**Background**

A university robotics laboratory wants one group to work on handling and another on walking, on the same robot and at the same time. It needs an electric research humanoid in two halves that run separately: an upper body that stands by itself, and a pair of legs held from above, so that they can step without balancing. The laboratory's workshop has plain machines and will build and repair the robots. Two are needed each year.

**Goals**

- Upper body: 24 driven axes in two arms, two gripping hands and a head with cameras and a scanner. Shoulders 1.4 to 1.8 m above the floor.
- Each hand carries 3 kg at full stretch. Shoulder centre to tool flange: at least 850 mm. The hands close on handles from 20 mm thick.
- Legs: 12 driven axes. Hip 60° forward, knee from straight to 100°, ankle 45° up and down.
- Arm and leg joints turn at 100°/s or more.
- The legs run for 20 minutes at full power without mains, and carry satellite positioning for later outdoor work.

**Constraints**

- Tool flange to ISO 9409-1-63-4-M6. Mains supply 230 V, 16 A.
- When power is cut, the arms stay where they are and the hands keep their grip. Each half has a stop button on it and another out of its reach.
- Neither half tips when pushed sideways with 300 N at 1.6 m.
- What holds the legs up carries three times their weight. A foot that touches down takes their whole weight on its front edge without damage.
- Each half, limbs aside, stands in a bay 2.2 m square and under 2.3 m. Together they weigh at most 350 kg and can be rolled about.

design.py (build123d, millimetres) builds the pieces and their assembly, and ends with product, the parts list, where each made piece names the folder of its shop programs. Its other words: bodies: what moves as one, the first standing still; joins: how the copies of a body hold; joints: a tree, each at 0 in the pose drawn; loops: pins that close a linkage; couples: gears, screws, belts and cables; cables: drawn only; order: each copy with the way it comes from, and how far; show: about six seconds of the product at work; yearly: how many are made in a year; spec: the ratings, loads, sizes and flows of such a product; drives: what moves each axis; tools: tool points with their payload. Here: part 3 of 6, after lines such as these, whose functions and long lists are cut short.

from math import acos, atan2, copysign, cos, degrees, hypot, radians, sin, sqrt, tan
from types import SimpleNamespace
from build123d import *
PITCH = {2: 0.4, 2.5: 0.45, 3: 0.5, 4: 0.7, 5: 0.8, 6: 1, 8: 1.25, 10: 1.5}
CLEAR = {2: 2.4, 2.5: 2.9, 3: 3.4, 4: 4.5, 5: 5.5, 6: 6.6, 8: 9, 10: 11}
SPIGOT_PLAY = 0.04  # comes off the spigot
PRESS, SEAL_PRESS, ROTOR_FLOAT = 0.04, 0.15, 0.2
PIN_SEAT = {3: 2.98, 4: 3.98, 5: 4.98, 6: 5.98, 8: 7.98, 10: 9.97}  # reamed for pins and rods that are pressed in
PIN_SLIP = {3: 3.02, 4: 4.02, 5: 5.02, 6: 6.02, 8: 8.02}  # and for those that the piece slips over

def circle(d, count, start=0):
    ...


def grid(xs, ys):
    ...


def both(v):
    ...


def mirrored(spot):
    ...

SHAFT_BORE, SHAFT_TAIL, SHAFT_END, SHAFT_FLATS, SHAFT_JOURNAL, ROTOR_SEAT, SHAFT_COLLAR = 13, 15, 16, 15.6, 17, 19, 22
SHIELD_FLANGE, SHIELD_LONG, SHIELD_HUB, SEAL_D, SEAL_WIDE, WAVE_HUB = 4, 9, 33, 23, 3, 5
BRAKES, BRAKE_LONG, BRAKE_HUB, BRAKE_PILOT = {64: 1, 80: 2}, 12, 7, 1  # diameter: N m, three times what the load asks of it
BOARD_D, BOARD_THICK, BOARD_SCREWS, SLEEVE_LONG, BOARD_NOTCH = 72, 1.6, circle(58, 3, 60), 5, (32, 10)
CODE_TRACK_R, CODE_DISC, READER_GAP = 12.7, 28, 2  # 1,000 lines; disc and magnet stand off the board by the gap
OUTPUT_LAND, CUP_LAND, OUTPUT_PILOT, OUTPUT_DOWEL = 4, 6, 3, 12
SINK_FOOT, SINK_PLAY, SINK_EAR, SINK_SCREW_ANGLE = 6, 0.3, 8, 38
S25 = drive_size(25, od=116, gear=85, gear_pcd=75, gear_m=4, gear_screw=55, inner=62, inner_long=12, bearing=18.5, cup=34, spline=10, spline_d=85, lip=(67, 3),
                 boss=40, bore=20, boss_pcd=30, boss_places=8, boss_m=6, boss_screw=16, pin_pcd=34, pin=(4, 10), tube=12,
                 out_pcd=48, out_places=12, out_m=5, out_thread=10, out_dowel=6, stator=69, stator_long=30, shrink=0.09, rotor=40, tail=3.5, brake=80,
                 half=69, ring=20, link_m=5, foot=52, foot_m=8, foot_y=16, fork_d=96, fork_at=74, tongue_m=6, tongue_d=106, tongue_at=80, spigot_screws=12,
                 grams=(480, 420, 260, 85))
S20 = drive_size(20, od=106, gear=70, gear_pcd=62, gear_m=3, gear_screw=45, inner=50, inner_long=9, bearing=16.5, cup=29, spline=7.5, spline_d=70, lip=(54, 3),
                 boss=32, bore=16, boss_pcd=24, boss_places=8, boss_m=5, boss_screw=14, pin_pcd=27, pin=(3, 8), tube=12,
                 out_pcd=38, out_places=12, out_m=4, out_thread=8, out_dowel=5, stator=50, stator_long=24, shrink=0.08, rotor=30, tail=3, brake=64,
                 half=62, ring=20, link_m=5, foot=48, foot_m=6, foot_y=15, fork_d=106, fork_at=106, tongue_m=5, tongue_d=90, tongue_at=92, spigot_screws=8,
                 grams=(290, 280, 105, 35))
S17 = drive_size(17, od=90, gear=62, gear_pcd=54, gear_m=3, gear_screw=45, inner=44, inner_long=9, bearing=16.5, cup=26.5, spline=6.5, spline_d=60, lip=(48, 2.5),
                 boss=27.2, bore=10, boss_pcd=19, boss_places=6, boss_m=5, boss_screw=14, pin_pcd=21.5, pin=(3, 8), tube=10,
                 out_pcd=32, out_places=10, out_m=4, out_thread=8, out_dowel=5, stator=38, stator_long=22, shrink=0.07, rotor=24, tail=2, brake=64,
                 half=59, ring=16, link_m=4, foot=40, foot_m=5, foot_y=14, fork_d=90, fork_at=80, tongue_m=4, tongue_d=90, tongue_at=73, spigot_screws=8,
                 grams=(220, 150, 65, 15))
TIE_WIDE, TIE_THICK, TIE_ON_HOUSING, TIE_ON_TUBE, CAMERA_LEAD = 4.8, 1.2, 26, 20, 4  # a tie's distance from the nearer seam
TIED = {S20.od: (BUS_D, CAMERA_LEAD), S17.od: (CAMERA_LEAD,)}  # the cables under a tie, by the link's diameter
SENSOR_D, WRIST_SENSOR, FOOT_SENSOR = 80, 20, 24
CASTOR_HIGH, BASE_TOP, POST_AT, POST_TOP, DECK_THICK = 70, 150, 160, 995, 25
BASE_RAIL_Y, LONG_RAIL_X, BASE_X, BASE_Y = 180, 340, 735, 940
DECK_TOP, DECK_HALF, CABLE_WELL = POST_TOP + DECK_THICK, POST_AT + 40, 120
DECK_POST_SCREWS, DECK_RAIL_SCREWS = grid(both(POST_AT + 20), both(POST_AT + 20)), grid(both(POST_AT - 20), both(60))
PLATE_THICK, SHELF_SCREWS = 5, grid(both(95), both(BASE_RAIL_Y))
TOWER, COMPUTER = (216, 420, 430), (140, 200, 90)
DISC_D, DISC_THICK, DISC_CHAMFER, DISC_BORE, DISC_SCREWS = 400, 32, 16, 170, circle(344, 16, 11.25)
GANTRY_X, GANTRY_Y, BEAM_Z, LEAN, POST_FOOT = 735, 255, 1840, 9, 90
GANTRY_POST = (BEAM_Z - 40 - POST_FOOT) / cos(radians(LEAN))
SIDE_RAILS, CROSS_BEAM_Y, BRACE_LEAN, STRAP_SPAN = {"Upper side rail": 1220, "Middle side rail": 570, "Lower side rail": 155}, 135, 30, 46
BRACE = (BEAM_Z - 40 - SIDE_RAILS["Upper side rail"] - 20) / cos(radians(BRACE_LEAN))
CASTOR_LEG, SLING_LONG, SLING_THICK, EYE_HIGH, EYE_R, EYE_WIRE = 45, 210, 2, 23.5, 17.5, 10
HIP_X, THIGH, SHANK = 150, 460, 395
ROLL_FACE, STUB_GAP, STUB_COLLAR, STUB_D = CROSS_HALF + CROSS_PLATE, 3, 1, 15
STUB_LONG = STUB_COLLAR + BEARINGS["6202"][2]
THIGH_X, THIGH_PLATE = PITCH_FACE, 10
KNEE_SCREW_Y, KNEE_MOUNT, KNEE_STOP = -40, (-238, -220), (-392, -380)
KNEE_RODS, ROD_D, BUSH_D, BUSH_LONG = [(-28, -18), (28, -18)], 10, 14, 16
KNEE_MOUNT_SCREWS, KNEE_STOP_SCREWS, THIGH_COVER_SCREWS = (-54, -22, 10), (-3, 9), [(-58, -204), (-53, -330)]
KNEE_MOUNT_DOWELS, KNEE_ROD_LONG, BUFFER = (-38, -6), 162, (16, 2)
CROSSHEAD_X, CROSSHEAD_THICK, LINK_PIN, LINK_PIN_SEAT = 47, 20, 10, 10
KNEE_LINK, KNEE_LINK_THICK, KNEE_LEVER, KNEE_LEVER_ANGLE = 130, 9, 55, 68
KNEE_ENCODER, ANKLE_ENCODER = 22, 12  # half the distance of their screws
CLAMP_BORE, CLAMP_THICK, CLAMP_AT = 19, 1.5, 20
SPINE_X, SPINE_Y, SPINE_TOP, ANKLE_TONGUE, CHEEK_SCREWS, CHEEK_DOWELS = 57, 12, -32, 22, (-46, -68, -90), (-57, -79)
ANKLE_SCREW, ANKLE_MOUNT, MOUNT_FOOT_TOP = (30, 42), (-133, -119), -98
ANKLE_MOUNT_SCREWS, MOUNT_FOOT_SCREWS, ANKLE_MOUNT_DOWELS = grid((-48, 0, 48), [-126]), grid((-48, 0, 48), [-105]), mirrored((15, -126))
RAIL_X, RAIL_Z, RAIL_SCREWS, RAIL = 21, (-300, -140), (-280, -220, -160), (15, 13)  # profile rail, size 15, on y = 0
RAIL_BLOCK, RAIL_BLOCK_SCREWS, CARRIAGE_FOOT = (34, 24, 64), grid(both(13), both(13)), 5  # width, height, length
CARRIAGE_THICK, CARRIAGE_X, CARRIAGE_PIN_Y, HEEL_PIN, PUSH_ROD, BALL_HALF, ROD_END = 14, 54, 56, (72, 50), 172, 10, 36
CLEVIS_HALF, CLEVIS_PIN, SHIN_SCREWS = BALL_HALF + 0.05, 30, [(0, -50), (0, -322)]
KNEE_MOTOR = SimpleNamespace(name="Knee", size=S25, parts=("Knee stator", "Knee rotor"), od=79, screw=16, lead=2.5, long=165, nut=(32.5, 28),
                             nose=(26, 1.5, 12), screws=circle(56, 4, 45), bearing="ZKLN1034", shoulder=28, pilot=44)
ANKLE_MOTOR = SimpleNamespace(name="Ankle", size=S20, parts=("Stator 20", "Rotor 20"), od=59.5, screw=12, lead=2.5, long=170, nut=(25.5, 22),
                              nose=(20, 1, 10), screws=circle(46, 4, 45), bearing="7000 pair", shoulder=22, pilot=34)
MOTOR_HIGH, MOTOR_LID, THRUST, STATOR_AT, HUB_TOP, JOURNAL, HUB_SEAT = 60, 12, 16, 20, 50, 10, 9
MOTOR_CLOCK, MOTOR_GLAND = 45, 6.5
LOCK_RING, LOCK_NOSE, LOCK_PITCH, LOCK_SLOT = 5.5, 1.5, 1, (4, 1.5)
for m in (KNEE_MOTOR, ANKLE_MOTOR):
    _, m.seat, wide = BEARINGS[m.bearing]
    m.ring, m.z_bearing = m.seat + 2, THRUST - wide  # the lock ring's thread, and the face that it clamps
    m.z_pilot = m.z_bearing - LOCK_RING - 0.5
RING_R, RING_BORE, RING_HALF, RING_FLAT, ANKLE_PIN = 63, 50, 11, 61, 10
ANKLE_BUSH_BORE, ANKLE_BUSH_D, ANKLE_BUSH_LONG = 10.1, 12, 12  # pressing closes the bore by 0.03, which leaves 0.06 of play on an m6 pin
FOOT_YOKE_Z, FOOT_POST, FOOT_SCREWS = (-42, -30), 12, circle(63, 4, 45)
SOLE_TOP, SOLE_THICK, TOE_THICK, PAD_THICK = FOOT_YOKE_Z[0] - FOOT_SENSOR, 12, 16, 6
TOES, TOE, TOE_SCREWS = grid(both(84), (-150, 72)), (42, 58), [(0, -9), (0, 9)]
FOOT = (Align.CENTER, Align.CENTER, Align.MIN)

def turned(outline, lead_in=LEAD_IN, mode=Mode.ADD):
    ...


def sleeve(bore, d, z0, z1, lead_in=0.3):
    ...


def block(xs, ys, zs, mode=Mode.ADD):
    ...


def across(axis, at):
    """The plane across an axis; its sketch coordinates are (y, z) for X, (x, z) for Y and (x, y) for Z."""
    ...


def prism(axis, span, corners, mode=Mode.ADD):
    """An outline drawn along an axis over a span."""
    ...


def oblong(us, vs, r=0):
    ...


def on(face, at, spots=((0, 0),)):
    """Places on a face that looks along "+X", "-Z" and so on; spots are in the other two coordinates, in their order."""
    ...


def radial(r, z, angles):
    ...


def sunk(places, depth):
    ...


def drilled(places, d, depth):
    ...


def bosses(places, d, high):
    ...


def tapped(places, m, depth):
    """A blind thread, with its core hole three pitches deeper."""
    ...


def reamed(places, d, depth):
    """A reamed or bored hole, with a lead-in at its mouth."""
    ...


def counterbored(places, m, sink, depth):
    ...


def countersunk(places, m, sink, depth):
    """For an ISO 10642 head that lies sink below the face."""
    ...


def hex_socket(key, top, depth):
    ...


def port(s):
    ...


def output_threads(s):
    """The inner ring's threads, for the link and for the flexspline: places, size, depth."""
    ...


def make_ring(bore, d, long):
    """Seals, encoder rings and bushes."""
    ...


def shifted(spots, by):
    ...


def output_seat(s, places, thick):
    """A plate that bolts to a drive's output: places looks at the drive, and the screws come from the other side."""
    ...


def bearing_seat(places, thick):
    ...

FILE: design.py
def make_stub_pin():
    """Pressed into a plate below z = 0; a bearing sits above its collar."""
    seat = STUB_D / 2 + PRESS / 2
    with BuildPart() as p:
        turned([(0, -9.5), (seat, -9.5), (seat, 0), (10, 0), (10, STUB_COLLAR), (STUB_D / 2, STUB_COLLAR), (STUB_D / 2, STUB_LONG), (0, STUB_LONG)])
    return p.part


# ======================================================================= THIGHS AND KNEES


def thigh_plate(side):
    """The plate at +x is bolted to the hip's pitch drive; the other rides on a bearing."""
    xs, t = (side * THIGH_X, side * (THIGH_X + THIGH_PLATE)), THIGH_PLATE
    inner, outer = ("-X", "+X")[::side]
    with BuildPart() as p:
        prism("X", xs, [(-38, 38, 36), (-38, -80, 60), (-68, -185, 40), (-66, -300, 100), (-34, -THIGH - 28, 26), (26, -THIGH - 28, 26), (26, -300, 100),
                        (38, -150, 100), (38, 38, 36)])
        for window in ([(-20, -52, 10), (20, -52, 10), (20, -112, 10), (-28, -112, 10)],
                       [(-32, -128, 10), (20, -128, 10), (15, -205, 10), (-44, -205, 10), (-47, -180, 10)],
                       [(-51, -254, 10), (10, -254, 10), (8, -368, 10), (-37, -368, 10), (-37, -326, 10), (-51, -312, 10)]):
            prism("X", xs, window, Mode.SUBTRACT)
        bearing_seat(on(inner, xs[0], [(0, -THIGH)] + [(0, 0)] * (side < 0)), t)
        drilled(on(outer, xs[1], [(y, sum(KNEE_MOUNT) / 2) for y in KNEE_MOUNT_SCREWS]), CLEAR[6], t)
        drilled(on(outer, xs[1], [(y, sum(KNEE_STOP) / 2) for y in KNEE_STOP_SCREWS]), CLEAR[5], t)
        drilled(on(outer, xs[1], THIGH_COVER_SCREWS), CLEAR[3], t)
        drilled(on(outer, xs[1], [(y, -THIGH) for y in both(KNEE_ENCODER)]), 3, t)
        reamed(on(inner, xs[0], [(y, sum(KNEE_MOUNT) / 2) for y in KNEE_MOUNT_DOWELS]), PIN_SLIP[6], t)
        if side > 0:
            output_seat(S25, [across("X", xs[0]).location * Rot(180, 0, 0)], t)
    return p.part


def make_thigh_drive_plate():
    return thigh_plate(1)


def make_thigh_idler_plate():
    return thigh_plate(-1)


def motor_seat(m, places, thick):
    drilled(places, 22, thick)
    reamed(places, m.pilot, 0.5 - m.z_pilot)
    counterbored([place * hole for place in places for hole in on("-Z", -thick, m.screws)], 4, thick - 9, thick)


def make_knee_mount():
    z0, z1 = KNEE_MOUNT
    with BuildPart() as p:
        prism("Z", KNEE_MOUNT, [(-THIGH_X, 20), (-THIGH_X, -62), (-45, -62, 10), (-25, -76, 20), (25, -76, 20), (45, -62, 10), (THIGH_X, -62), (THIGH_X, 20)])
        motor_seat(KNEE_MOTOR, [Pos(0, KNEE_SCREW_Y, z1) * Rot(0, 0, MOTOR_CLOCK)], z1 - z0)
        reamed(on("-Z", z0, KNEE_RODS), PIN_SEAT[ROD_D], 12)
        for face, x in (("-X", -THIGH_X), ("+X", THIGH_X)):
            tapped(on(face, x, [(y, (z0 + z1) / 2) for y in KNEE_MOUNT_SCREWS]), 6, 13)
            reamed(on(face, x, [(y, (z0 + z1) / 2) for y in KNEE_MOUNT_DOWELS]), PIN_SEAT[6], 10)
    return p.part


def make_knee_rod_block():
    z0, z1 = KNEE_STOP
    with BuildPart() as p:
        prism("Z", KNEE_STOP, [(-THIGH_X, 15), (-THIGH_X, -9), (-39, -9, 7), (-39, -29, 8), (39, -29, 8), (39, -9, 7), (THIGH_X, -9), (THIGH_X, 15)])
        reamed(on("+Z", z1, KNEE_RODS), PIN_SEAT[ROD_D], 8)
        for face, x in (("-X", -THIGH_X), ("+X", THIGH_X)):
            tapped(on(face, x, [(y, (z0 + z1) / 2) for y in KNEE_STOP_SCREWS]), 5, 12)
    return p.part


def make_knee_crosshead():
    h = CROSSHEAD_THICK / 2
    with BuildPart() as p:
        prism("Z", both(h), [(-CROSSHEAD_X, -50, 2), (-16, -59, 8), (16, -59, 8), (CROSSHEAD_X, -50, 2), (CROSSHEAD_X, -30, 2), (38, -7, 8), (-38, -7, 8),
                             (-CROSSHEAD_X, -30, 2)])
        drilled(on("+Z", h, [(0, KNEE_SCREW_Y)]), KNEE_MOTOR.nose[0], 2 * h)
        reamed(on("+Z", h, KNEE_RODS), BUSH_D, 2 * h)
        for face, x in (("-X", -CROSSHEAD_X), ("+X", CROSSHEAD_X)):
            pivot = on(face, x, [(KNEE_SCREW_Y, 0)])
            reamed(pivot, LINK_PIN, LINK_PIN_SEAT)  # the screw's shoulder bears here, and its thread only holds it in
            tapped(sunk(pivot, LINK_PIN_SEAT), 8, 15)
    return p.part


def make_knee_link():
    t = KNEE_LINK_THICK
    with BuildPart() as p:
        with BuildSketch():
            SlotCenterPoint((KNEE_LINK / 2, 0), (0, 0), 22)
        extrude(amount=t / 2, both=True)
        reamed(on("+Z", t / 2, [(0, 0), (KNEE_LINK, 0)]), LINK_PIN + 2, t)
    return p.part


def make_knee_pin():
    """Carries both links, and is held between the cheeks by its shoulders."""
    end = [(7, CROSSHEAD_X), (LINK_PIN / 2 - 0.01, CROSSHEAD_X), (LINK_PIN / 2 - 0.01, SPINE_X), (3.995, SPINE_X), (3.995, SPINE_X + 9.5), (0, SPINE_X + 9.5)]
    with BuildPart() as p:
        turned([(r, -z) for r, z in end[::-1]] + end, 0.3)
    return p.part


SHOULDER_SCREWS = {8: (6, 11, 13, 5.5, 4), 10: (8, 13, 16, 7, 5)}  # ISO 7379 by shoulder: thread and its length, head and its height, key


def make_shoulder_screw(d, long):
    """z = 0 is the face that its shoulder seats on."""
    m, thread, head, high, key = SHOULDER_SCREWS[d]
    with BuildPart() as p:
        turned([(0, -thread), (m / 2, -thread), (m / 2, 0), (d / 2 - 0.01, 0), (d / 2 - 0.01, long), (head / 2, long), (head / 2, long + high),
                (0, long + high)], 0)
        hex_socket(key, long + high, 3)
    return p.part


def make_thigh_cover():
    x = THIGH_X - 0.2

    def bowed(z, front, edge, inset):
        with BuildSketch(Plane.XY.offset(z)) as section:
            with BuildLine():
                Polyline((inset - x, edge + inset / 2), (inset - x, -44 + inset), (x - inset, -44 + inset), (x - inset, edge + inset / 2))
                ThreePointArc((x - inset, edge + inset / 2), (0, front + inset / 2), (inset - x, edge + inset / 2))
            make_face()
        return section.sketch

    rows = ((-182, -88, -70), (-240, -94, -72), (-305, -88, -69), (-368, -72, -60))
    with BuildPart() as p:
        loft([bowed(*row, 0) for row in rows])
        loft([bowed(z + 0.01 * (z + 275), front, edge, 5) for z, front, edge in rows], mode=Mode.SUBTRACT)
        block(both(THIGH_X), (-62.5, 0), (KNEE_MOUNT[0] - 1, KNEE_MOUNT[1] + 1), Mode.SUBTRACT)
        block(both(THIGH_X), (-55, 0), (-322, KNEE_MOUNT[0]), Mode.SUBTRACT)
        prism("Y", (-100, -60), oblong(both(40), (-206, -150), 18), Mode.SUBTRACT)  # the motor shows above it
        prism("Y", (-100, -50), [(-46, -380), (0, -328, 14), (46, -380)], Mode.SUBTRACT)
        for face, at in (("-X", -x), ("+X", x)):
            drilled(on(face, at, THIGH_COVER_SCREWS), 2.3, 6.5)
    return p.part


def make_joint_encoder(pitch):
    with BuildPart() as p:
        turned([(7, 0), (pitch + 4, 0), (pitch + 4, 3), (pitch - 3.5, 3), (pitch - 3.5, 13), (0, 13), (0, 5), (7, 5)])
        drilled(on("+Z", 3, [(-pitch, 0), (pitch, 0)]), CLEAR[3], 3)
    return p.part


def make_knee_cap():
    """Covers the bearing on the knee's inner side, as the encoder does on the outer."""
    return make_joint_encoder(KNEE_ENCODER)


def make_rod(d, long):
    """Dowel pins, guide rods, studs and magnets."""
    with BuildPart() as p:
        turned([(0, 0), (d / 2, 0), (d / 2, long), (0, long)], 0.4)
    return p.part


# ======================================================================= SCREW MOTORS


def lid_screws(m):
    return circle(m.od - 5, 3, 90)


def motor_housing(m):
    """Its pilot centres it in the mount, and is threaded for the ring that clamps the bearing against the shoulder."""
    r, seat, pilot, core, thread_end = m.size.stator / 2, m.seat / 2 - 0.005, (m.pilot - SPIGOT_PLAY) / 2, (m.ring - LOCK_PITCH) / 2, m.z_bearing - 1
    with BuildPart() as p:
        turned([(m.ring / 2, m.z_pilot), (pilot, m.z_pilot), (pilot, 0), (m.od / 2, 0), (m.od / 2, MOTOR_HIGH), (r, MOTOR_HIGH), (r, STATOR_AT),
                (r - 1.5, STATOR_AT), (r - 1.5, STATOR_AT - 1), (m.shoulder / 2, STATOR_AT - 1), (m.shoulder / 2, THRUST), (seat, THRUST),
                (seat, thread_end + 2 * LOCK_PITCH), (core, thread_end + 2 * LOCK_PITCH), (core, thread_end, 0), (m.ring / 2, thread_end)])
        tapped(on("-Z", 0, m.screws), 4, 9)
        tapped(on("+Z", MOTOR_HIGH, lid_screws(m)), 2, 6)
    return p.part


def lock_ring(m):
    """z = 0 is the face that bears on the outer ring; a face spanner takes its slots."""
    bore, nose, (wide, deep) = m.shoulder / 2, m.seat / 2 - 0.25, LOCK_SLOT
    with BuildPart() as p:
        turned([(bore, 0), (nose, 0), (nose, -LOCK_NOSE), (m.ring / 2, -LOCK_NOSE, 0.6), (m.ring / 2, -LOCK_RING, 0.6), (bore, -LOCK_RING)], 0.2)
        block(both(m.ring), both(wide / 2), (-LOCK_RING, deep - LOCK_RING), Mode.SUBTRACT)
    return p.part


def make_knee_lock_ring():
    return lock_ring(KNEE_MOTOR)


def make_ankle_lock_ring():
    return lock_ring(ANKLE_MOTOR)


def make_knee_motor_housing():
    return motor_housing(KNEE_MOTOR)


def make_ankle_motor_housing():
    return motor_housing(ANKLE_MOTOR)


def make_rotor_hub():
    with BuildPart() as p:
        turned([(HUB_SEAT / 2, THRUST), (7, THRUST), (7, STATOR_AT), (SHAFT_COLLAR / 2, STATOR_AT), (SHAFT_COLLAR / 2, STATOR_AT + 3),
                (ROTOR_SEAT / 2, STATOR_AT + 3), (ROTOR_SEAT / 2, HUB_TOP), (HUB_SEAT / 2, HUB_TOP)], 0.3)
    return p.part


def make_ball_screw(m):
    """Its end steps down from the collar: bearing journal, seat of the rotor hub, thread."""
    hub, z = HUB_SEAT / 2 + 0.01, m.z_bearing
    with BuildPart() as p:
        turned([(0, -m.long), (m.screw / 2, -m.long), (m.screw / 2, z - 2), (7, z - 2), (7, z), (JOURNAL / 2, z), (JOURNAL / 2, THRUST - 0.5, 0.3),
                (hub, THRUST - 0.5), (hub, HUB_TOP - 3, 0.3), (4, HUB_TOP - 3), (4, HUB_TOP + 7), (0, HUB_TOP + 7)], 0)
    return p.part


def make_ball_nut(m):
    """z = 0 is the shoulder behind its threaded nose."""
    with BuildPart() as p:
        turned([(m.screw / 2 + 0.05, -m.nose[2]), (m.nose[0] / 2, -m.nose[2]), (m.nose[0] / 2, 0), (m.nut[0] / 2, 0), (m.nut[0] / 2, m.nut[1]),
                (m.screw / 2 + 0.05, m.nut[1])])
    return p.part


def make_motor_encoder(m):
    with BuildPart() as p:
        turned([(0, 2), (9, 2), (9, 0), (m.od / 2, 0), (m.od / 2, 4), (m.od / 2 - 5.5, 4), (m.od / 2 - 5.5, MOTOR_LID, 2), (0, MOTOR_LID)], 0)
        drilled(on("+Z", 4, lid_screws(m)), CLEAR[2], 4)
        bosses(radial(m.od / 2 - 9, MOTOR_GLAND, [90 - MOTOR_CLOCK]), 10, 10)  # the cable leaves to the back
    return p.part


def make_nut(m, across_flats, thick):
    with BuildPart() as p:
        with BuildSketch():
            RegularPolygon(across_flats / 2, 6, major_radius=False)
            Circle(m / 2, mode=Mode.SUBTRACT)
        extrude(amount=thick)
    return p.part


# ======================================================================= SHANKS, ANKLES AND FEET

LEVER_PIN = (-KNEE_LEVER * cos(radians(KNEE_LEVER_ANGLE)), KNEE_LEVER * sin(radians(KNEE_LEVER_ANGLE)))


def make_knee_cheek():
    y, z = LEVER_PIN
    with BuildPart() as p:
        prism("X", both(5), [(-SPINE_Y, -102, 5), (SPINE_Y, -102, 5), (SPINE_Y, -40, 20), (26, -14, 20), (22, 22, 20), (y + 4, z + 15, 11), (y - 15, z + 2, 11),
                             (-27, -14, 20), (-SPINE_Y, -36, 20)])
        for face, x in (("+X", 5), ("-X", -5)):  # the same cheek serves both sides
            reamed(on(face, x), STUB_D, 10)
            reamed(on(face, x, [LEVER_PIN] + [(0, v) for v in CHEEK_DOWELS]), PIN_SLIP[8], 10)
        drilled(on("+X", 5, [(0, v) for v in CHEEK_SCREWS]), CLEAR[6], 10)
    return p.part


def make_shank_spine():
    """Its back is recessed for the motors' mount and two rails; the rails lie against the rib, and the recess's end stops their blocks."""
    ys = both(SPINE_Y)
    with BuildPart() as p:
        half = [(SPINE_X, SPINE_TOP, 3), (SPINE_X, -140, 40), (ANKLE_TONGUE, -345, 60), (ANKLE_TONGUE, -SHANK - 12, 3)]
        prism("Y", ys, half + [(-x, z, r) for x, z, r in half[::-1]])
        prism("Y", ys, oblong(both(36), (-88, -58), 12), Mode.SUBTRACT)
        block(both(SPINE_X), (0, SPINE_Y), (RAIL_Z[0] - 0.2, MOUNT_FOOT_TOP + 0.2), Mode.SUBTRACT)
        prism("Y", (0, 2.5), oblong(both(RAIL_X - RAIL[0] / 2), (RAIL_Z[0] + 14, RAIL_Z[1] - 4), 3))
        drilled(on("+Y", 0, ANKLE_MOUNT_SCREWS + MOUNT_FOOT_SCREWS), CLEAR[6], SPINE_Y)
        reamed(on("+Y", 0, ANKLE_MOUNT_DOWELS), PIN_SLIP[6], SPINE_Y)
        drilled(on("+Y", 0, grid(both(RAIL_X), RAIL_SCREWS)), CLEAR[5], SPINE_Y)
        tapped(on("-Y", -SPINE_Y, SHIN_SCREWS), 4, 10)
        for face, side in (("-X", -1), ("+X", 1)):
            reamed(on(face, side * ANKLE_TONGUE, [(0, -SHANK)]), PIN_SEAT[ANKLE_PIN], 2 * ANKLE_TONGUE)
            tapped(on(face, side * SPINE_X, [(0, z) for z in CHEEK_SCREWS]), 6, 13)
            reamed(on(face, side * SPINE_X, [(0, z) for z in CHEEK_DOWELS]), PIN_SEAT[8], 10)
    return p.part


def make_ankle_mount():
    """An angle: the motors stand on its shelf, and its foot is bolted into the spine's recess by two rows of screws."""
    z0, z1 = ANKLE_MOUNT
    with BuildPart() as p:
        half = [(SPINE_X, 0), (SPINE_X, SPINE_Y), (SPINE_X + 3, ANKLE_SCREW[1] + 30, 28)]
        prism("Z", ANKLE_MOUNT, half + [(-c[0], *c[1:]) for c in half[::-1]])
        block(both(SPINE_X), (0, SPINE_Y - 0.5), (z1, MOUNT_FOOT_TOP))
        motor_seat(ANKLE_MOTOR, [place * Rot(0, 0, MOTOR_CLOCK) for place in on("+Z", z1, mirrored(ANKLE_SCREW))], z1 - z0)
        tapped(on("-Y", 0, ANKLE_MOUNT_SCREWS), 6, 15)
        drilled(on("-Y", 0, MOUNT_FOOT_SCREWS), 6, SPINE_Y)
        reamed(on("-Y", 0, ANKLE_MOUNT_DOWELS), PIN_SEAT[6], 10)
    return p.part


def make_ankle_rail():
    wide, high = RAIL
    with BuildPart() as p:
        half = [(wide / 2, 0), (wide / 2, 5), (wide / 2 - 2, 7), (wide / 2, 9), (wide / 2, high)]
        prism("Z", RAIL_Z, half + [(-x, y) for x, y in half[::-1]])
        drilled(on("-Y", 0, grid([0], RAIL_SCREWS)), 5, 8)
    return p.part


def make_ankle_rail_block():
    (wide, high, long), x = RAIL_BLOCK, RAIL[0] / 2 + 0.03
    with BuildPart() as p:
        half = [(x, RAIL[1] + 0.03), (x, 9), (x - 2, 7), (x, 5), (x, 3), (wide / 2, 3), (wide / 2, high, 2)]
        prism("Z", both(long / 2), half + [(-c[0], *c[1:]) for c in half[::-1]])
        drilled(on("+Y", high, RAIL_BLOCK_SCREWS), 4, 6.5)
    return p.part


def clevis(ball):
    """The holes of a shoulder screw through a rod end's ball: the shoulder bears in both cheeks."""
    x, y = ball
    cheek = CLEVIS_PIN / 2 - CLEVIS_HALF
    reamed(on("+X" if x > 0 else "-X", x + copysign(CLEVIS_PIN / 2, x), [(y, 0)]), 8, cheek)
    inner = on("+X" if x > 0 else "-X", x - copysign(CLEVIS_HALF, x), [(y, 0)])
    drilled(inner, 8, cheek)
    tapped(sunk(inner, cheek), 6, 12.5)


def make_ankle_carriage():
    """Drawn for +x; turned over, it serves the other side."""
    h, ball, (wide, high, _) = CARRIAGE_THICK / 2, CARRIAGE_X + BALL_HALF, RAIL_BLOCK
    x0, x1, outer, back, throat = RAIL_X - wide / 2 - 2, RAIL_X + wide / 2, ball + CLEVIS_PIN / 2, CARRIAGE_PIN_Y + 9, CARRIAGE_PIN_Y - 14
    with BuildPart() as p:
        prism("Z", both(h), [(x0, high), (x1 + 5, high, 6), (x1 + 13, high - 4, 6), (outer, high - 4, 10), (outer, back, 1), (ball + CLEVIS_HALF, back, 1),
                             (ball + CLEVIS_HALF, throat, 4.5), (ball - CLEVIS_HALF, throat, 4.5), (ball - CLEVIS_HALF, back, 1), (20, back - 4, 12),
                             (x0, high + CARRIAGE_FOOT)])
        block((x0, x1 + 2), (high, high + CARRIAGE_FOOT), both(19))
        countersunk(on("+Y", high + CARRIAGE_FOOT, shifted(RAIL_BLOCK_SCREWS, (RAIL_X, 0))), 4, 0.1, CARRIAGE_FOOT)
        drilled(on("+Z", h, [ANKLE_SCREW]), ANKLE_MOTOR.nose[0], 2 * h)
        clevis((ball, CARRIAGE_PIN_Y))
    return p.part


def make_rod_end_eye():
    """The ball's bolt lies along z, the shank along x."""
    with BuildPart() as p:
        Cylinder(12, 8)
        with Locations(Location((10, 0, 0), (0, 90, 0))):
            Cone(3.9, 6.25, 8, align=FOOT)
        bosses(on("+X", 18), 12.5, ROD_END - 18)
        Sphere(8.03, mode=Mode.SUBTRACT)
        drilled(on("+X", ROD_END), 8, 17)
    return p.part

def make_rod_end_ball():
    with BuildPart() as p:
        Sphere(8)
        Cylinder(5.25, 2 * BALL_HALF)
        Cylinder(4.02, 2 * BALL_HALF, mode=Mode.SUBTRACT)
    return p.part


ROD_HALF, ROD_THREAD = PUSH_ROD / 2 - ROD_END + 14, 21


def make_push_rod():
    neck = ROD_HALF - ROD_THREAD
    end = [(6, neck), (3.1, neck, 0), (3.1, neck + 3, 0), (4, neck + 3), (4, ROD_HALF, 0.8), (0, ROD_HALF)]
    with BuildPart() as p:
        turned([(r, -z, *c) for r, z, *c in end[::-1]] + end, 0)
    return p.part


def make_shin_cover():
    def bowed(z, half, front, inset):
        with BuildSketch(Plane.XY.offset(z)) as section:
            with BuildLine():
                back, edge = -SPINE_Y + inset, -SPINE_Y - 0.35 * (-SPINE_Y - front) - 0.5
                Polyline((inset - half, edge + inset / 3), (inset - half, back), (half - inset, back), (half - inset, edge + inset / 3))
                ThreePointArc((half - inset, edge + inset / 3), (0, front + inset), (inset - half, edge + inset / 3))
            make_face()
        return section.sketch

    rows = ((-43, 68, -42), (-120, 68, -46), (-205, 59, -39), (-290, 40, -27), (-368, 23, -18))
    with BuildPart() as p:
        loft([bowed(*row, 0) for row in rows])
        loft([bowed(z + 0.005 * (z + 200), half, front, 2.5) for z, half, front in rows], mode=Mode.SUBTRACT)
        for (x, z), high in zip(SHIN_SCREWS, (28.5, 9.5)):
            bosses(on("-Y", -SPINE_Y, [(x, z)]), 11.5, high)
        counterbored(on("-Y", -SPINE_Y - 40, SHIN_SCREWS), 4, 36, 40)
    return p.part


def make_ankle_ring():
    zs = both(RING_HALF)
    with BuildPart() as p:
        with BuildSketch(Plane.XY.offset(-RING_HALF)) as ring:
            Circle(RING_R)
            Rectangle(2 * RING_FLAT, 2 * RING_FLAT, mode=Mode.INTERSECT)
            with BuildSketch(mode=Mode.PRIVATE) as opening:
                Circle(RING_BORE)
                with Locations(*mirrored((ANKLE_TONGUE + 0.3 + 20, 0))):
                    RectangleRounded(40, 24, 4, mode=Mode.SUBTRACT)
                fillet(opening.vertices().filter_by(lambda v: hypot(v.X, v.Y) > RING_BORE - 0.1 and abs(v.Y) < 13), 5)
            add(opening.sketch, mode=Mode.SUBTRACT)
        extrude(ring.sketch, zs[1] - zs[0])
        for side in both(1):
            face = "+" if side > 0 else "-"
            reamed(on(face + "X", side * RING_FLAT), ANKLE_BUSH_D, RING_FLAT - ANKLE_TONGUE)
            reamed(on(face + "Y", side * RING_FLAT), PIN_SEAT[ANKLE_PIN], RING_FLAT - RING_BORE + 1)
            tapped(on(face + "X", side * RING_FLAT, mirrored((ANKLE_ENCODER, 0))), 3, 7)
    return p.part


def make_ankle_bush():
    return make_ring(ANKLE_BUSH_BORE, ANKLE_BUSH_D + PRESS, ANKLE_BUSH_LONG)


def make_foot_yoke():
    (z0, z1), (x, y) = FOOT_YOKE_Z, HEEL_PIN
    y0, y1, x0, x1 = RING_FLAT + 0.3, RING_FLAT + 0.3 + FOOT_POST, x - CLEVIS_HALF, x + CLEVIS_PIN / 2
    with BuildPart() as p:
        half = [(17, -y1), (17, -y0 + 6, 7), (40, -30, 15), (40, 24, 7), (x0, y - 9, 7), (x1, y - 9), (x1, y + 9), (17, y + 9, 7), (17, y1)]
        prism("Z", FOOT_YOKE_Z, half + [(-c[0], *c[1:]) for c in half[::-1]])
        for side in both(1):
            block(both(17), (side * y0, side * y1), (z1, 12))
            prism("Z", (z1, 9), [(side * u, v) for u, v in ((x0 - 11, y - 9), (x0, y - 9), (x0, y + 9), (x0 - 16, y + 9), (x0 - 16, y - 4.5))])
            block((side * (x + CLEVIS_HALF), side * x1), (y - 9, y + 9), (z1, 9))
            reamed(on("+Y" if side > 0 else "-Y", side * y1), ANKLE_BUSH_D, FOOT_POST)
            clevis((side * x, y))
        drilled(on("+Y", y1, mirrored((ANKLE_ENCODER, 0))), 3, FOOT_POST)
        counterbored(on("+Z", z1, FOOT_SCREWS), 5, 6, z1 - z0)
    return p.part


def make_foot_sensor():
    r = SENSOR_D / 2
    with BuildPart() as p:
        turned([(0, 0), (r, 0), (r, 11), (r - 1, 11), (r - 1, 13), (r, 13), (r, FOOT_SENSOR), (0, FOOT_SENSOR)])
        drilled(on("+Z", FOOT_SENSOR, FOOT_SCREWS) + on("-Z", 0, FOOT_SCREWS), 5, 11)
    return p.part


def make_sole():
    (_, front), (x, back) = TOES[0], TOES[-1]
    with BuildPart() as p:
        half = [(x - 15, front - 18, 8), (x + 14, front - 18, 8), (x + 14, front + 16, 20), (44, -36, 30), (44, 20, 20), (x + 14, back - 16, 12),
                (x + 14, back + 18, 8), (x - 15, back + 18, 8), (20, 46, 20)]
        prism("Z", (SOLE_TOP - SOLE_THICK, SOLE_TOP), [(28, -74, 20)] + half + [(-u, v, r) for u, v, r in half[::-1]] + [(-28, -74, 20)])
        counterbored(on("-Z", SOLE_TOP - SOLE_THICK, FOOT_SCREWS), 5, 6, SOLE_THICK)
        drilled(on("+Z", SOLE_TOP, [spot for toe in TOES for spot in shifted(TOE_SCREWS, toe)]), 5, SOLE_THICK)
    return p.part


def make_toe():
    with BuildPart() as p:
        prism("Z", (0, TOE_THICK), oblong(both(TOE[0] / 2), both(TOE[1] / 2), 8))
        chamfer(p.edges().group_by(Axis.Z)[-1], 4)
        counterbored(on("-Z", 0, TOE_SCREWS), 5, 6, TOE_THICK)
    return p.part


def make_toe_pad():
    with BuildPart() as p:
        prism("Z", (0, PAD_THICK), oblong(both(TOE[0] / 2), both(TOE[1] / 2), 8))
    return p.part


def make_cable_clamp():
    """Its tab lies on z = 0, and its loop runs along x."""
    r = CLAMP_BORE / 2 + CLAMP_THICK
    with BuildPart() as p:
        prism("Z", (0, CLAMP_THICK), [(-7.5, -8, 7), (7.5, -8, 7), (7.5, CLAMP_AT), (-7.5, CLAMP_AT)])
        bosses(on("+X", -7.5, [(CLAMP_AT, r + 0.2)]), 2 * r, 15)
        drilled(on("+X", 7.5, [(CLAMP_AT, r + 0.2)]), CLAMP_BORE, 15)
        drilled(on("+Z", CLAMP_THICK), CLEAR[6], CLAMP_THICK)
    return p.part


# ======================================================================= STANDS

SLOT = [(4.1, 0), (4.1, 4.3), (10, 4.3), (10, 6.5), (4.3, 12.2)]  # half of an 8 mm slot of the 40 series: across, deep
CORE = 6.8


def profile_section(w, h):
    """The outline and the hollows of a slotted profile, as lists of corners."""
    outline, hollows = [], []
    for k, (long, deep) in enumerate(((w, h), (h, w), (w, h), (h, w))):
        spin = lambda u, v: [(u, v), (-v, u), (-u, -v), (v, -u)][k]
        outline += [spin(-long / 2 + 2, -deep / 2)]
        for at in range(20 - long // 2, long // 2, 40):
            outline += [spin(at - u, v - deep / 2) for u, v in SLOT] + [spin(at + u, v - deep / 2) for u, v in SLOT[::-1]]
        outline += [spin(long / 2 - 2, -deep / 2)]
        hollows += [[spin(long / 2 - u, v - deep / 2) for u, v in ((2.2, 2.2), (2.2, 8), (8, 8), (8, 2.2))]]
    if (w, h) == (40, 80):
        hollows += [[(x * u, x * v) for x in (1, -1) for u, v in ((17.5, -8), (17.5, 8), (12, 8), (6, 13), (-6, 13), (-12, 8))[: 6]]]
    if (w, h) == (80, 80):
        hollows += [[[(u, v), (-v, u), (-u, -v), (v, -u)][k] for k in range(4) for u,
                     v in ((25, -13), (31, -8), (37.5, -8), (37.5, 8), (31, 8), (25, 13), (13, 13))]]
    return outline, hollows


def cores(w, h):
    return grid(range(20 - w // 2, w // 2, 40), range(20 - h // 2, h // 2, 40))


def side_rail_half(z):
    return GANTRY_Y + (BEAM_Z - 40 - z) * tan(radians(LEAN)) - 40 / cos(radians(LEAN))


def member(w, h, long, bevels=(0, 0), taps=()):
    """bevels: the slope of each end over y; taps: cores with M8 at both ends."""
    return SimpleNamespace(w=w, h=h, long=long, bevels=bevels, taps=taps)


MEMBERS = {
    "Pedestal post": member(80, 80, POST_TOP - BASE_TOP, taps=[(20, 20)]),
    "Pedestal rail": member(80, 80, 2 * POST_AT - 80),
    "Post packer": member(40, 80, 80),  # under the front half of a rear post, behind its plate
    "Base middle rail": member(40, 80, 2 * LONG_RAIL_X - 40),
    "Base end rail": member(40, 80, BASE_X - LONG_RAIL_X - 20),
    "Base long rail": member(40, 80, 2 * BASE_Y),
    "Gantry post": member(80, 80, GANTRY_POST, (-LEAN, -LEAN)),
    "Long beam": member(80, 80, 2 * GANTRY_X + 80, taps=cores(80, 80)),
    "Side beam": member(80, 80, 2 * GANTRY_Y - 80),
    "Cross beam": member(40, 80, 2 * GANTRY_X - 80),
    "Brace": member(40, 40, BRACE, (-BRACE_LEAN, -BRACE_LEAN)),
    **{name: member(40, 40, 2 * side_rail_half(z), (LEAN, -LEAN)) for name, z in SIDE_RAILS.items()},
}
CORE_THREAD = 24


def profile(m):
    outline, hollows = profile_section(m.w, m.h)
    lo, hi = (tan(radians(a)) * m.h for a in m.bevels)
    with BuildPart() as p:
        with BuildSketch(Plane.XY.offset(-m.h)):
            Polygon(*outline, align=None)
            for hollow in hollows:
                Polygon(*hollow, align=None, mode=Mode.SUBTRACT)
            with Locations(*cores(m.w, m.h)):
                Circle(CORE / 2, mode=Mode.SUBTRACT)
        extrude(amount=m.long + 2 * m.h)
        prism("X", both(m.w), [(-m.h, -lo), (m.h, lo), (m.h, m.long + hi), (-m.h, m.long - hi)], Mode.INTERSECT)
        if m.taps:
            drilled(on("+Z", m.long, m.taps) + on("-Z", 0, m.taps), 8, CORE_THREAD)
    return p.part


def make_pedestal_post():
    return profile(MEMBERS["Pedestal post"])


def make_pedestal_rail():
    return profile(MEMBERS["Pedestal rail"])


def make_post_packer():
    return profile(MEMBERS["Post packer"])


def make_base_middle_rail():
    return profile(MEMBERS["Base middle rail"])


def make_base_end_rail():
    return profile(MEMBERS["Base end rail"])


def make_base_long_rail():
    return profile(MEMBERS["Base long rail"])


def make_gantry_post():
    return profile(MEMBERS["Gantry post"])


def make_long_beam():
    return profile(MEMBERS["Long beam"])


def make_side_beam():
    return profile(MEMBERS["Side beam"])


def make_cross_beam():
    return profile(MEMBERS["Cross beam"])


def make_brace():
    return profile(MEMBERS["Brace"])


def make_upper_side_rail():
    return profile(MEMBERS["Upper side rail"])


def make_middle_side_rail():
    return profile(MEMBERS["Middle side rail"])


def make_lower_side_rail():
    return profile(MEMBERS["Lower side rail"])


def make_slot_nut():
    """z = 0 is the profile's face; the slot runs along x."""
    with BuildPart() as p:
        prism("X", both(10), [(-9, -4.3), (9, -4.3), (9, -6.8), (4.8, -11), (-4.8, -11), (-9, -6.8)])
        drilled(on("+Z", 0), 8, 11)
    return p.part


JOINING_SCREWS = grid(both(20), (-60, -20, 20, 60))
STRAP_SCREWS = [(x, 0) for x in both(STRAP_SPAN / 2)]
BRACKET_SCREWS = on("+Z", 0, [(26, 0)]) + on("+X", 0, [(0, 26)])


def stand_plate(outline, screws, thick=PLATE_THICK):
    with BuildPart() as p:
        prism("Z", (0, thick), outline)
        drilled(on("+Z", thick, screws), CLEAR[8], thick)
    return p.part


def make_joining_plate():
    return stand_plate(oblong(both(39), both(79), 3), JOINING_SCREWS)


def make_rail_plate():
    return stand_plate(oblong(both(STRAP_SPAN / 2 + 17), both(19), 3), STRAP_SCREWS)


def post_slot(across, down):
    """A point on a gantry post's side, from the middle of its top."""
    return (across * cos(radians(LEAN)) + down * sin(radians(LEAN)), across * sin(radians(LEAN)) - down * cos(radians(LEAN)))


CORNER_CORES, CORNER_SLOTS = [(20, 60), (-20, 20)], [(-65, 20), (-65, 60), post_slot(-20, 60), post_slot(20, 60)]


def make_corner_plate():
    return stand_plate([(39, 79, 3), (-84, 79, 3), (-84, 0, 3), (*post_slot(-39, 80), 3), (*post_slot(39, 80), 3), (39, 0)], CORNER_CORES + CORNER_SLOTS)


WINCH_PLATE_THICK, WINCH_PLATE_SCREWS = 10, [(-102, 0), (-62, 0), *(post_slot(*spot) for spot in grid(both(20), both(28)))]


def make_winch_rail_plate():
    """Holds an end of the rail under the winch against bending and twisting."""
    outline = [(-120, -19, 5), *((*post_slot(*spot), 5) for spot in ((-39, 45), (39, 45), (39, -45), (-39, -45))), (-120, 19, 5)]
    return stand_plate(outline, WINCH_PLATE_SCREWS, WINCH_PLATE_THICK)


EYE_PLATE_THICK, EYE_PLATE_SCREWS = 18, grid((-48, -24, 24, 48), [0])


def make_eye_plate():
    """Lies under a cross beam. Its thick middle takes the whole thread of an eye, which is too wide for the slot."""
    t, ends = EYE_PLATE_THICK, WINCH_PLATE_THICK
    with BuildPart() as p:
        prism("Y", both(19), [(-60, 0), (60, 0), (60, ends), (15, ends), (15, t), (-15, t), (-15, ends), (-60, ends)])
        drilled(on("+Z", t), 10, t)
        drilled(on("+Z", ends, EYE_PLATE_SCREWS), CLEAR[8], ends)
    return p.part


def make_shelf():
    return stand_plate(oblong(both(116), both(DECK_HALF), 6), SHELF_SCREWS)


def make_deck():
    with BuildPart() as p:
        prism("Z", (0, DECK_THICK), oblong(both(DECK_HALF), both(DECK_HALF), 4))
        drilled(on("+Z", DECK_THICK), CABLE_WELL, DECK_THICK)
        tapped(on("+Z", DECK_THICK, DISC_SCREWS), 6, 15)
        counterbored(on("+Z", DECK_THICK, DECK_POST_SCREWS + DECK_RAIL_SCREWS), 8, DECK_THICK - 14, DECK_THICK)
    return p.part


def make_angle_bracket():
    """Its corner lies along y; one leg lies on z = 0, the other on x = 0."""
    t = PLATE_THICK
    with BuildPart() as p:
        prism("Y", both(19), [(0, 0), (42, 0), (42, t), (t, 42), (0, 42)])
        block((t, 50), both(15), (t, 50), Mode.SUBTRACT)
        drilled(sunk(BRACKET_SCREWS, -t), CLEAR[8], t)
    return p.part


def brace_strap_screws():
    return [Pos(0, 0, -20) * Rot(0, 90, 0), Rot(0, BRACE_LEAN, 0) * Pos(0, 0, 32) * Rot(0, 90, 0)]


def make_brace_strap():
    t, a = PLATE_THICK, radians(BRACE_LEAN)
    with BuildPart() as p:
        prism("Y", both(19), [(0, -38), (t, -38), (t, -t * tan(a / 2)), (50 * sin(a) + t * cos(a), 50 * cos(a) - t * sin(a)),
                              (50 * sin(a), 50 * cos(a)), (0, 0)])
        drilled(sunk(brace_strap_screws(), -t), CLEAR[8], t)
    return p.part


CASTOR_SCREWS = [(y / cos(radians(LEAN)), CASTOR_LEG) for y in both(20)]


def make_castor_bracket():
    """Its foot lies on z = 0 under a post, and its leg stands against the post's side."""
    t = PLATE_THICK
    with BuildPart() as p:
        prism("Y", both(38), [(-20, 0), (40 + t, 0, 2 * t), (40 + t, CASTOR_LEG + 38), (40, CASTOR_LEG + 38), (40, t, t), (-20, t)])
        drilled(on("+Z", t), 8, t)
        drilled(on("+X", 40 + t, [(y, z + 20) for y, z in CASTOR_SCREWS]), CLEAR[8], t)
    return p.part


def make_castor():
    with BuildPart() as p:
        turned([(0, 10.5), (4, 10.5), (4, 0), (24, 0), (24, -12), (0, -12)], 0)
        prism("Y", both(15), [(-20, -12), (22, -12), (34, 18 - CASTOR_HIGH, 5), (12, 18 - CASTOR_HIGH, 5)])
        block((-30, 50), both(11.5), (-CASTOR_HIGH, -15), Mode.SUBTRACT)
        bosses(on("+Y", -15, [(22, 26 - CASTOR_HIGH)]), 8, 30)
        block((-46, -18), both(11), (-17, -12))  # brake pedal
    return p.part


def make_castor_wheel():
    with BuildPart() as p:
        with Locations(Location((22, 0, 26 - CASTOR_HIGH), (90, 0, 0))):
            Cylinder(26, 22)
            Cylinder(4.05, 22, mode=Mode.SUBTRACT)
        chamfer(p.edges().filter_by(GeomType.CIRCLE).group_by(Edge.length.fget)[-1], 3)
    return p.part


def make_tower_case():
    w, d, h = TOWER
    with BuildPart() as p:
        prism("Z", (10, h + 10), oblong(both(w / 2), both(d / 2), 18))
        bosses(on("+Z", 0, grid(both(80), both(140))), 30, 10)
        for xs, zs in ((both(55), (h - 32, h - 18)), (both(45), (h - 62, h - 44)), ((-28, 28), (195, 250))):
            prism("Y", (-d / 2, -d / 2 + 3), oblong(xs, zs, 4), Mode.SUBTRACT)
        bosses(on("-Y", -d / 2 + 3, [(0, 222)]), 24, 6)
        for x in both(w / 2 - 24):  # seams of the front panel
            block((x - 1, x + 1), (-d / 2, -d / 2 + 2), (10, h + 10), Mode.SUBTRACT)
        for z in range(50, 150, 14):
            block(both(70), (-d / 2, -d / 2 + 2), (z, z + 5), Mode.SUBTRACT)
    return p.part


def make_mains_plug():
    """Three round pins, 16 A, IS 1293; it lies on its back."""
    with BuildPart() as p:
        prism("Z", (0, 24), [(-26, -24, 10), (26, -24, 10), (12, 28, 10), (-12, 28, 10)])
        bosses(on("+Z", 24, mirrored((12.7, -12))), 7.06, 20.6)
        bosses(on("+Z", 24, [(0, 16.6)]), 8.71, 28.6)
    return p.part


def make_earth_lug():
    with BuildPart() as p:
        sleeve(8.4, 16, 0, 1.5, 0)
        block(both(3), (-20, -6), (0, 1.5))
        block(both(3), (-20, -11), (0, 5))
    return p.part


def make_pedestal_computer():
    w, d, h = COMPUTER
    with BuildPart() as p:
        prism("Y", both(d / 2), oblong(both(w / 2), (10, h), 6))
        bosses(on("+Z", 0, grid(both(52), both(80))), 16, 10)
        with GridLocations(11, 0, 11, 1), Locations((0, 0, h - 28)):
            Box(6, d, 28, align=FOOT, mode=Mode.SUBTRACT)
        drilled(on("-Y", -d / 2, [(-42, 28), (0, 28)]), 10, 3)
        bosses(on("-Y", 8 - d / 2, [(w / 2 - 15, h - 20)]), 18, 10)  # power button
    return p.part


WINCH_SCREWS, PULLEY_SCREWS, ROPE_Y, SHEAVE_R, SHEAVE_Z = [(0, y) for y in both(85)], [(0, 0), (40, 0)], -38, 30, 34


def make_winch():
    with BuildPart() as p:
        block((-100, 30), both(100), (0, PLATE_THICK))
        for ys in ((-66, -62), (-4, 0)):
            prism("Y", ys, [(-95, 5), (25, 5), (15, 70, 10), (-50, 105, 30), (-95, 90, 20)])
        bosses(on("+Y", -62, [(-45, 60)]), 60, 58)
        bosses(on("+Y", -74, [(-45, 60)]), 96, 8)
        prism("Y", (0, 62), oblong((-70, 20), (5, 80), 10))
        bosses(on("+X", 20, [(31, 50)]), 14, 22)
        block((36, 42), (21, 41), (50, 120))
        drilled(on("+Z", PLATE_THICK, WINCH_SCREWS), CLEAR[8], PLATE_THICK)
    return p.part


HOOK_LONG, HOOK_R, HOOK_WIRE, HOOK_MOUTH = 64, 13, 7, 22


def make_rope_hook():
    """A snap hook; z = 0 is the middle of the wire at its lower bend."""
    low, high = HOOK_R, HOOK_R + HOOK_LONG
    with BuildPart() as p:
        with BuildLine(Plane.XZ) as path:
            ThreePointArc((HOOK_R, low), (0, 0), (-HOOK_R, low))
            Line((-HOOK_R, low), (-HOOK_R, high))
            ThreePointArc((-HOOK_R, high), (0, high + HOOK_R), (HOOK_R, high))
            Line((HOOK_R, high), (HOOK_R, low + HOOK_MOUTH))
        with BuildSketch(Plane.XY.offset(low)) as wire, Locations((HOOK_R, 0)):
            Circle(HOOK_WIRE / 2)
        sweep(wire.sketch, path.wire())
    return p.part


def make_pulley_block():
    with BuildPart() as p:
        block((-20, 52), (ROPE_Y + 8, 18), (0, PLATE_THICK))
        prism("Y", (ROPE_Y + 8, ROPE_Y + 14), oblong((-20, 52), (0, 62), 8))
        bosses(on("-Y", ROPE_Y + 8, [(0, SHEAVE_Z)]), 2 * SHEAVE_R - 4, 12)
        bosses(on("-Y", ROPE_Y - 4, [(0, SHEAVE_Z)]), 2 * SHEAVE_R + 6, 3)
        drilled(on("+Z", PLATE_THICK, PULLEY_SCREWS), CLEAR[8], PLATE_THICK)
    return p.part


# ======================================================================= PIECES

PIECES, PLACES, BODIES = {}, {}, {"stands": []}
JOINS, JOINTS, LOOPS, COUPLES, DRIVES, TOOLS, CABLES, ORDER = [], [], [], [], [], [], [], []
ALU, HARD_ALU, SHEET_ALU, PROFILE_ALU = "aluminium 6061-T6", "aluminium 7075-T6", "aluminium 5052-H32", "aluminium 6063-T6"
SILVER, DYED_BLACK, BLACK, GREY = "aluminium", "#17181a aluminium", "#17181a paint", "#4b4d50 paint"


def made(name, material, finish):
    PIECES[name] = {"folder": name.lower().replace(" ", "_"), "material": material, "finish": finish}


def bought(name, what, grams, finish="steel", material="steel", **more):
    PIECES[name] = {"bought": what, "grams": grams, "finish": finish, "material": material, **more}


def threads(places, m, depth):
    return [{"male": False, "d": m, "pitch": PITCH[m], "from": point(p), "to": point(p, 0, 0, -depth)} for p in places]


def point(frame, x=0, y=0, z=0):
    return [round(v, 4) for v in (frame * Pos(x, y, z)).position]


def way(frame, v):
    return [round(c, 7) for c in (frame * Pos(*v)).position - frame.position]


UP, DOWN, RIGHT, LEFT, BACK, FRONT = (0, 0, 1), (0, 0, -1), (1, 0, 0), (-1, 0, 0), (0, 1, 0), (0, -1, 0)
FLIP = Rot(180, 0, 0)


def put(name, place, body):
    PLACES.setdefault(name, []).append(place)
    copy = f"{name}-{len(PLACES[name])}"
    BODIES.setdefault(body, []).append(copy)
    return copy


def copies(name, shape):
    return [place * shape for place in PLACES[name]]


class Bench:
    """A unit that is put together aside. Places and ways are given in its frame."""

    def __init__(self, name, frame, body, steps=None):
        self.name, self.frame, self.body, self.steps = name, frame, body, [] if steps is None else steps

    def at(self, frame=None, body=None):
        """The same unit, in another frame or on another body."""
        return Bench(self.name, frame or self.frame, body or self.body, self.steps)

    def step(self, names, side=None, travel=0):
        self.steps.append({"put": names, **({"from": way(self.frame, side), "travel": travel} if side else {})})

    def fit(self, name, side=None, travel=0, at=Location(), body=None, **joins):
        copy = put(name, self.frame * at, body or self.body)
        self.step([copy], side, travel)
        JOINS.extend([copy, other, how] for how, other in joins.items())
        return copy

    def pair(self, names, moving, side=None, travel=0, at=Location()):
        """The fixed and the moving part of a bought unit."""
        parts = [put(name, self.frame * at, body) for name, body in zip(names, (self.body, moving))]
        self.step(parts, side, travel)
        return parts

    def bearing(self, number, inner_body, side, travel, at):
        for ring in ("outer", "inner"):
            PIECES.setdefault(f"Bearing {number} {ring} ring", {"bought": f"BEARING {number}"})
        return self.pair([f"Bearing {number} outer ring", f"Bearing {number} inner ring"], inner_body, side, travel, at)

    def dowels(self, d, long, places, into):
        """Pressed into a copy, with their lower ends at the places."""
        name = f"Dowel {d}x{long}"
        PIECES[name] = {"bought": f"ISO2338 {d}x{long}"}
        pins = [put(name, self.frame * place, self.body) for place in places]
        self.at(self.frame * places[0]).step(pins, UP, long + 5)
        JOINS.extend([pin, into, "press"] for pin in pins)

    def take(self, unit, side=None, travel=0):
        self.steps.append({"group": unit.name, "steps": unit.steps})
        self.step(["@" + unit.name], side, travel)

    def screws(self, size, places, travel=None, then=None):
        """size: "M4x12" is a cap screw; "button M4x8", "countersunk M4x12" and "tapping 2.9x9.5" are the others."""
        kind, _, thread = size.rpartition(" ")
        name = f"{(kind or 'cap').capitalize()} screw {thread}"
        PIECES[name] = {"bought": {"": "ISO4762", "button": "ISO7380", "countersunk": "ISO10642", "tapping": "TAPPING"}[kind] + " " + thread}
        if kind == "button":
            PIECES[name]["finish"] = "zinc steel"
        ways = {}
        for place in places:
            ways.setdefault(tuple(round(c, 5) + 0.0 for c in way(self.frame * place, UP)), []).append(put(name, self.frame * place, self.body))
        for side, names in ways.items():
            out = travel or float(thread.partition("x")[2]) + 5
            self.steps.append({"put": names, **({"path": [[out * c for c in side], then]} if then else {"from": list(side), "travel": out})})


def joint(name, kind, on, moves, frame, span=None, now=0, axis=UP, **more):
    JOINTS.append({"name": name, "type": kind, "on": on, "moves": moves, "at": point(frame), "axis": way(frame, axis),
                   **({"range": [round(v - now, 2) for v in span]} if span else {}), **more})


def plug(b, at, out, straight=0):
    """The end of a cable: it leaves at a point along a way, and may first run straight."""
    return [[b.body, point(b.frame, *(Vector(at) + Vector(out) * run)), way(b.frame, out)] for run in sorted({0, straight})]


def via(b, *points, side=1, beside=(0, 0, 0)):
    """Points on a cable's way; side -1 mirrors them across x."""
    return [[b.body, point(b.frame, *(Vector(side * x, y, z) + Vector(beside)))] for x, y, z in points]


def through(b, at, out, long):
    """A straight passage through a hole."""
    return plug(b, Vector(at) - Vector(out) * long / 2, out, long)


def cable(d, start, *on_to, finish="black rubber"):
    *between, end = on_to
    arriving = [[body, at, [-c for c in out]] for body, at, out in end[::-1]]
    CABLES.append({"d": d, "finish": finish, "through": start + sum(between, []) + arriving})


# ======================================================================= ROTARY DRIVES, PUT TOGETHER

# Rated and peak torque (N m) and speed (degrees a second) for each size and ratio: the motor's torque x ratio x 0.8, or the gear's limit where that is lower
RATINGS = {(25, 160): (140, 229, 131), (25, 100): (99, 204, 210), (20, 160): (64, 120, 210), (17, 120): (22, 70, 300)}
MOTORS = {25: "70x18, 48 V, 1.24 Nm rated, 4 Nm peak", 20: "50x14, 48 V, 0.5 Nm rated, 1.75 Nm peak", 17: "38x12, 48 V, 0.23 Nm rated, 0.76 Nm peak"}

made("Driver board", "FR4", "green")
for (d, torque), grams in zip(BRAKES.items(), (170, 290)):
    bought(f"Brake {d}", f"spring-applied brake {d}x12, 48 V 10 W to open, 2.5 W held open, {torque} Nm", grams, "blackened steel",
           threads=threads(on("-Z", -BRAKE_LONG, BOARD_SCREWS), 3, 7))
    bought(f"Brake disc {d}", PIECES[f"Brake {d}"]["bought"], 15, "#8a6d4b plastic")
    made(f"Heat bridge {d}", ALU, SILVER)
bought("Oil seal", "shaft seal 17x23x3 NBR", 1, "black rubber", "rubber NBR")
for d in (S25.tube, S17.tube):
    bought(f"Tube seal {d}", f"shaft seal {d}x16x3 NBR", 1, "black rubber", "rubber NBR")
bought("Gap pad", "insulating thermal gap pad 29x12.5x2.5, notched, 6 W/mK, tacky", 2, "#8f98a6 rubber", "silicone")
bought("Motor encoder ring", "reflective code disc 28, 1,000 lines and index, on a push-on hub for 15", 3, SILVER, ALU)
PIECES["Output magnet"] = {"bought": "MAGNET 8x3"}  # magnetised across
bought("Board sleeve", "spacer sleeve 3.2x6x5", 0.8, "brass", "brass C360")
bought("Grommet", "slit rubber insert 31x9 for two cables of 7, with a blanking plug", 1, "black rubber", "rubber EPDM")
for s in (S25, S20, S17):
    for name in ("Barrel housing", "End shield", "Gear spacer", "Output ring", "End ring", "Fork", "Tongue"):
        made(f"{name} {s.n}", ALU, SILVER)
    made(f"Rotor shaft {s.n}", "alloy steel 42CrMo4", "steel")
    made(f"Encoder tube {s.n}", "stainless steel 303", "stainless steel")
    made(f"Drive cap {s.n}", "PA12", "#38383a plastic")
    bearing, gear, stator, rotor = s.grams
    for ring in ("inner", "outer"):
        bought(f"Output bearing {s.n} {ring} ring", f"sealed crossed roller bearing for gear size {s.n}, {s.gear} x {s.bearing}, drilled to order", bearing / 2)
    PIECES[f"Output bearing {s.n} inner ring"]["threads"] = [thread for holes in output_threads(s) for thread in threads(*holes)]
    bought(f"Stator {s.n}", f"frameless motor {MOTORS[s.n]}, with thermistor", stator, "copper", "copper")
    bought(f"Rotor {s.n}", PIECES[f"Stator {s.n}"]["bought"], rotor, "blackened steel")
for n, ratio in RATINGS:
    for name, share in (("Circular spline", 0.42), ("Flexspline", 0.14), ("Wave generator", 0.44)):
        bought(f"{name} {n} i{ratio}", f"strain wave reducer set, cup type, size {n}, {ratio}:1", round(share * {25: S25, 20: S20, 17: S17}[n].grams[1]))
for name in ("Flange housing 25", "Roll housing 20", "Roll housing 17", "Shoulder hub", "Upper arm tube", "Forearm tube", "Tool flange"):
    made(name, ALU, SILVER)
for d, long in zip(TIED, (370, 300)):
    bought(f"Cable tie {d}", f"cable tie {TIE_WIDE}x{long}", 2, "#ecece6 plastic", "PA6")


def rotary_drive(name, s, ratio, kind, frame, fixed, moves, span, angle=0, clock=0):
    """Builds one drive, and gives its bench, with .out as the frame of its output."""
    spins, gear, out, frame = name + " rotor", f"{s.n} i{ratio}", frame * Rot(0, 0, angle), frame * Rot(0, 0, clock)
    b = Bench(name + " drive", frame, fixed)
    housing = b.fit(f"{kind.capitalize()} housing {s.n}")
    stator = b.fit(f"Stator {s.n}", UP, 90, press=housing)  # into the bare, hot housing; all else waits until that is cold
    rear = b.bearing("6803", spins, DOWN, 55, Pos(0, 0, s.z_bearing))

    r = Bench(name + " rotor shaft", frame, spins)
    shaft = r.fit(f"Rotor shaft {s.n}")
    rotor = r.fit(f"Rotor {s.n}", DOWN, 60, glue=shaft)
    front = r.at(body=fixed).bearing("6803", spins, UP, 25, Pos(0, 0, s.z_shield - SHIELD_LONG))
    b.take(r, UP, 110)

    e = Bench(name + " end shield", frame, fixed)
    shield = e.fit(f"End shield {s.n}")
    e.fit("Oil seal", DOWN, 15, Pos(0, 0, s.z_shield - 1 - SEAL_WIDE), press=shield)
    b.take(e, UP, 55)
    wave = b.fit(f"Wave generator {gear}", UP, 45, body=spins, press=shaft)
    b.fit(f"Tube seal {s.tube}", UP, 35, Pos(0, 0, s.z_spline + WAVE_HUB - SEAL_WIDE), spins, press=wave)
    b.fit(f"Circular spline {gear}", UP, 45)
    b.fit(f"Gear spacer {s.n}", UP, 35)

    o = Bench(name + " output", out, moves)
    rings = [put(f"Output bearing {s.n} outer ring", frame, fixed), put(f"Output bearing {s.n} inner ring", out, moves)]
    o.step(rings)
    o.dowels(s.out_dowel, OUTPUT_DOWEL, on("+Z", -OUTPUT_DOWEL / 2, s.out_dowels), rings[1])
    o.dowels(*s.pin, on("-Z", s.z_boss + s.pin[1] + 0.2, s.boss_pins), rings[1])
    flexspline = o.fit(f"Flexspline {gear}", DOWN, 20)
    tube = o.fit(f"Encoder tube {s.n}", DOWN, 55)
    o.screws(f"M{s.boss_m}x{s.boss_screw}", on("-Z", s.z_clamp, s.boss_screws), 45)
    o.fit("Output magnet", DOWN, 10, Pos(0, 0, s.z_board + READER_GAP), glue=tube)
    b.take(o, UP, 120)
    b.screws(f"M{s.gear_m}x{s.gear_screw}", on("+Z", s.z_gear_screws, s.gear_screws))

    # Board, heat bridge, code disc, brake and rear bearing come off again from the rear, in this order turned round
    b.pair([f"Brake {s.brake}", f"Brake disc {s.brake}"], spins, DOWN, 50, Pos(0, 0, s.z_brake))
    b.screws("M3x18", on("-Z", s.z_brake - BRAKE_LONG, s.brake_screws), 55)
    b.fit("Motor encoder ring", DOWN, 40, Pos(0, 0, s.z_board + READER_GAP), spins, press=shaft)
    sink = b.fit(f"Heat bridge {s.brake}", DOWN, 45, Pos(0, 0, s.z_brake - BRAKE_PILOT) * FLIP)
    b.screws("M2.5x12", on("-Z", s.z_brake - BRAKE_PILOT - SINK_EAR, s.sink_screws), 50)
    b.fit("Gap pad", DOWN, 35, Pos(0, 0, s.z_board), glue=sink)
    b.step([put("Board sleeve", frame * place, fixed) for place in on("+Z", s.z_board, BOARD_SCREWS)], DOWN, 35)
    b.fit("Driver board", DOWN, 35, Pos(0, 0, s.z_board) * FLIP)
    b.screws("M3x12", on("-Z", s.z_board - BOARD_THICK, BOARD_SCREWS), 40)
    b.port = frame * port(s)
    b.at(b.port).fit("Grommet", UP, 15, press=housing)
    JOINS.extend([a, c, "press"] for a, c in ((rear[0], housing), (rear[1], shaft), (front[0], shield), (front[1], shaft), (tube, rings[1])))

    joint(name, "hinge", fixed, moves, frame, span, angle)
    joint(spins, "hinge", fixed, spins, frame * Pos(0, 0, s.z_web))
    COUPLES.append({"follows": spins, "drive": name, "ratio": -ratio, "between": [wave, flexspline], "unit": True})
    rated, peak, speed = RATINGS[s.n, ratio]
    DRIVES.append({"joint": name, "by": [stator, rotor], "rated": rated, "peak": peak, "speed": speed, "brake": True})
    b.out, b.size, b.moves, b.housing = out, s, moves, housing
    top, bend = s.z_board - BOARD_THICK, 3 * s.tail
    cable(s.tail, plug(b, (s.stator / 2, 0, s.z_web + 3), RIGHT, s.lead_r - bend - s.stator / 2), plug(b, (s.lead_r, 0, s.z_web + 3 - bend), DOWN),
          plug(b, (BOARD_NOTCH[0] + s.tail / 2 + 0.5, 0, top), UP))
    cable(1.2, plug(b, (s.brake / 2 - 1, 3.5, s.z_brake - BRAKE_LONG), DOWN), plug(b, (s.brake / 2 + 1, 3.5, top), UP))
    return b
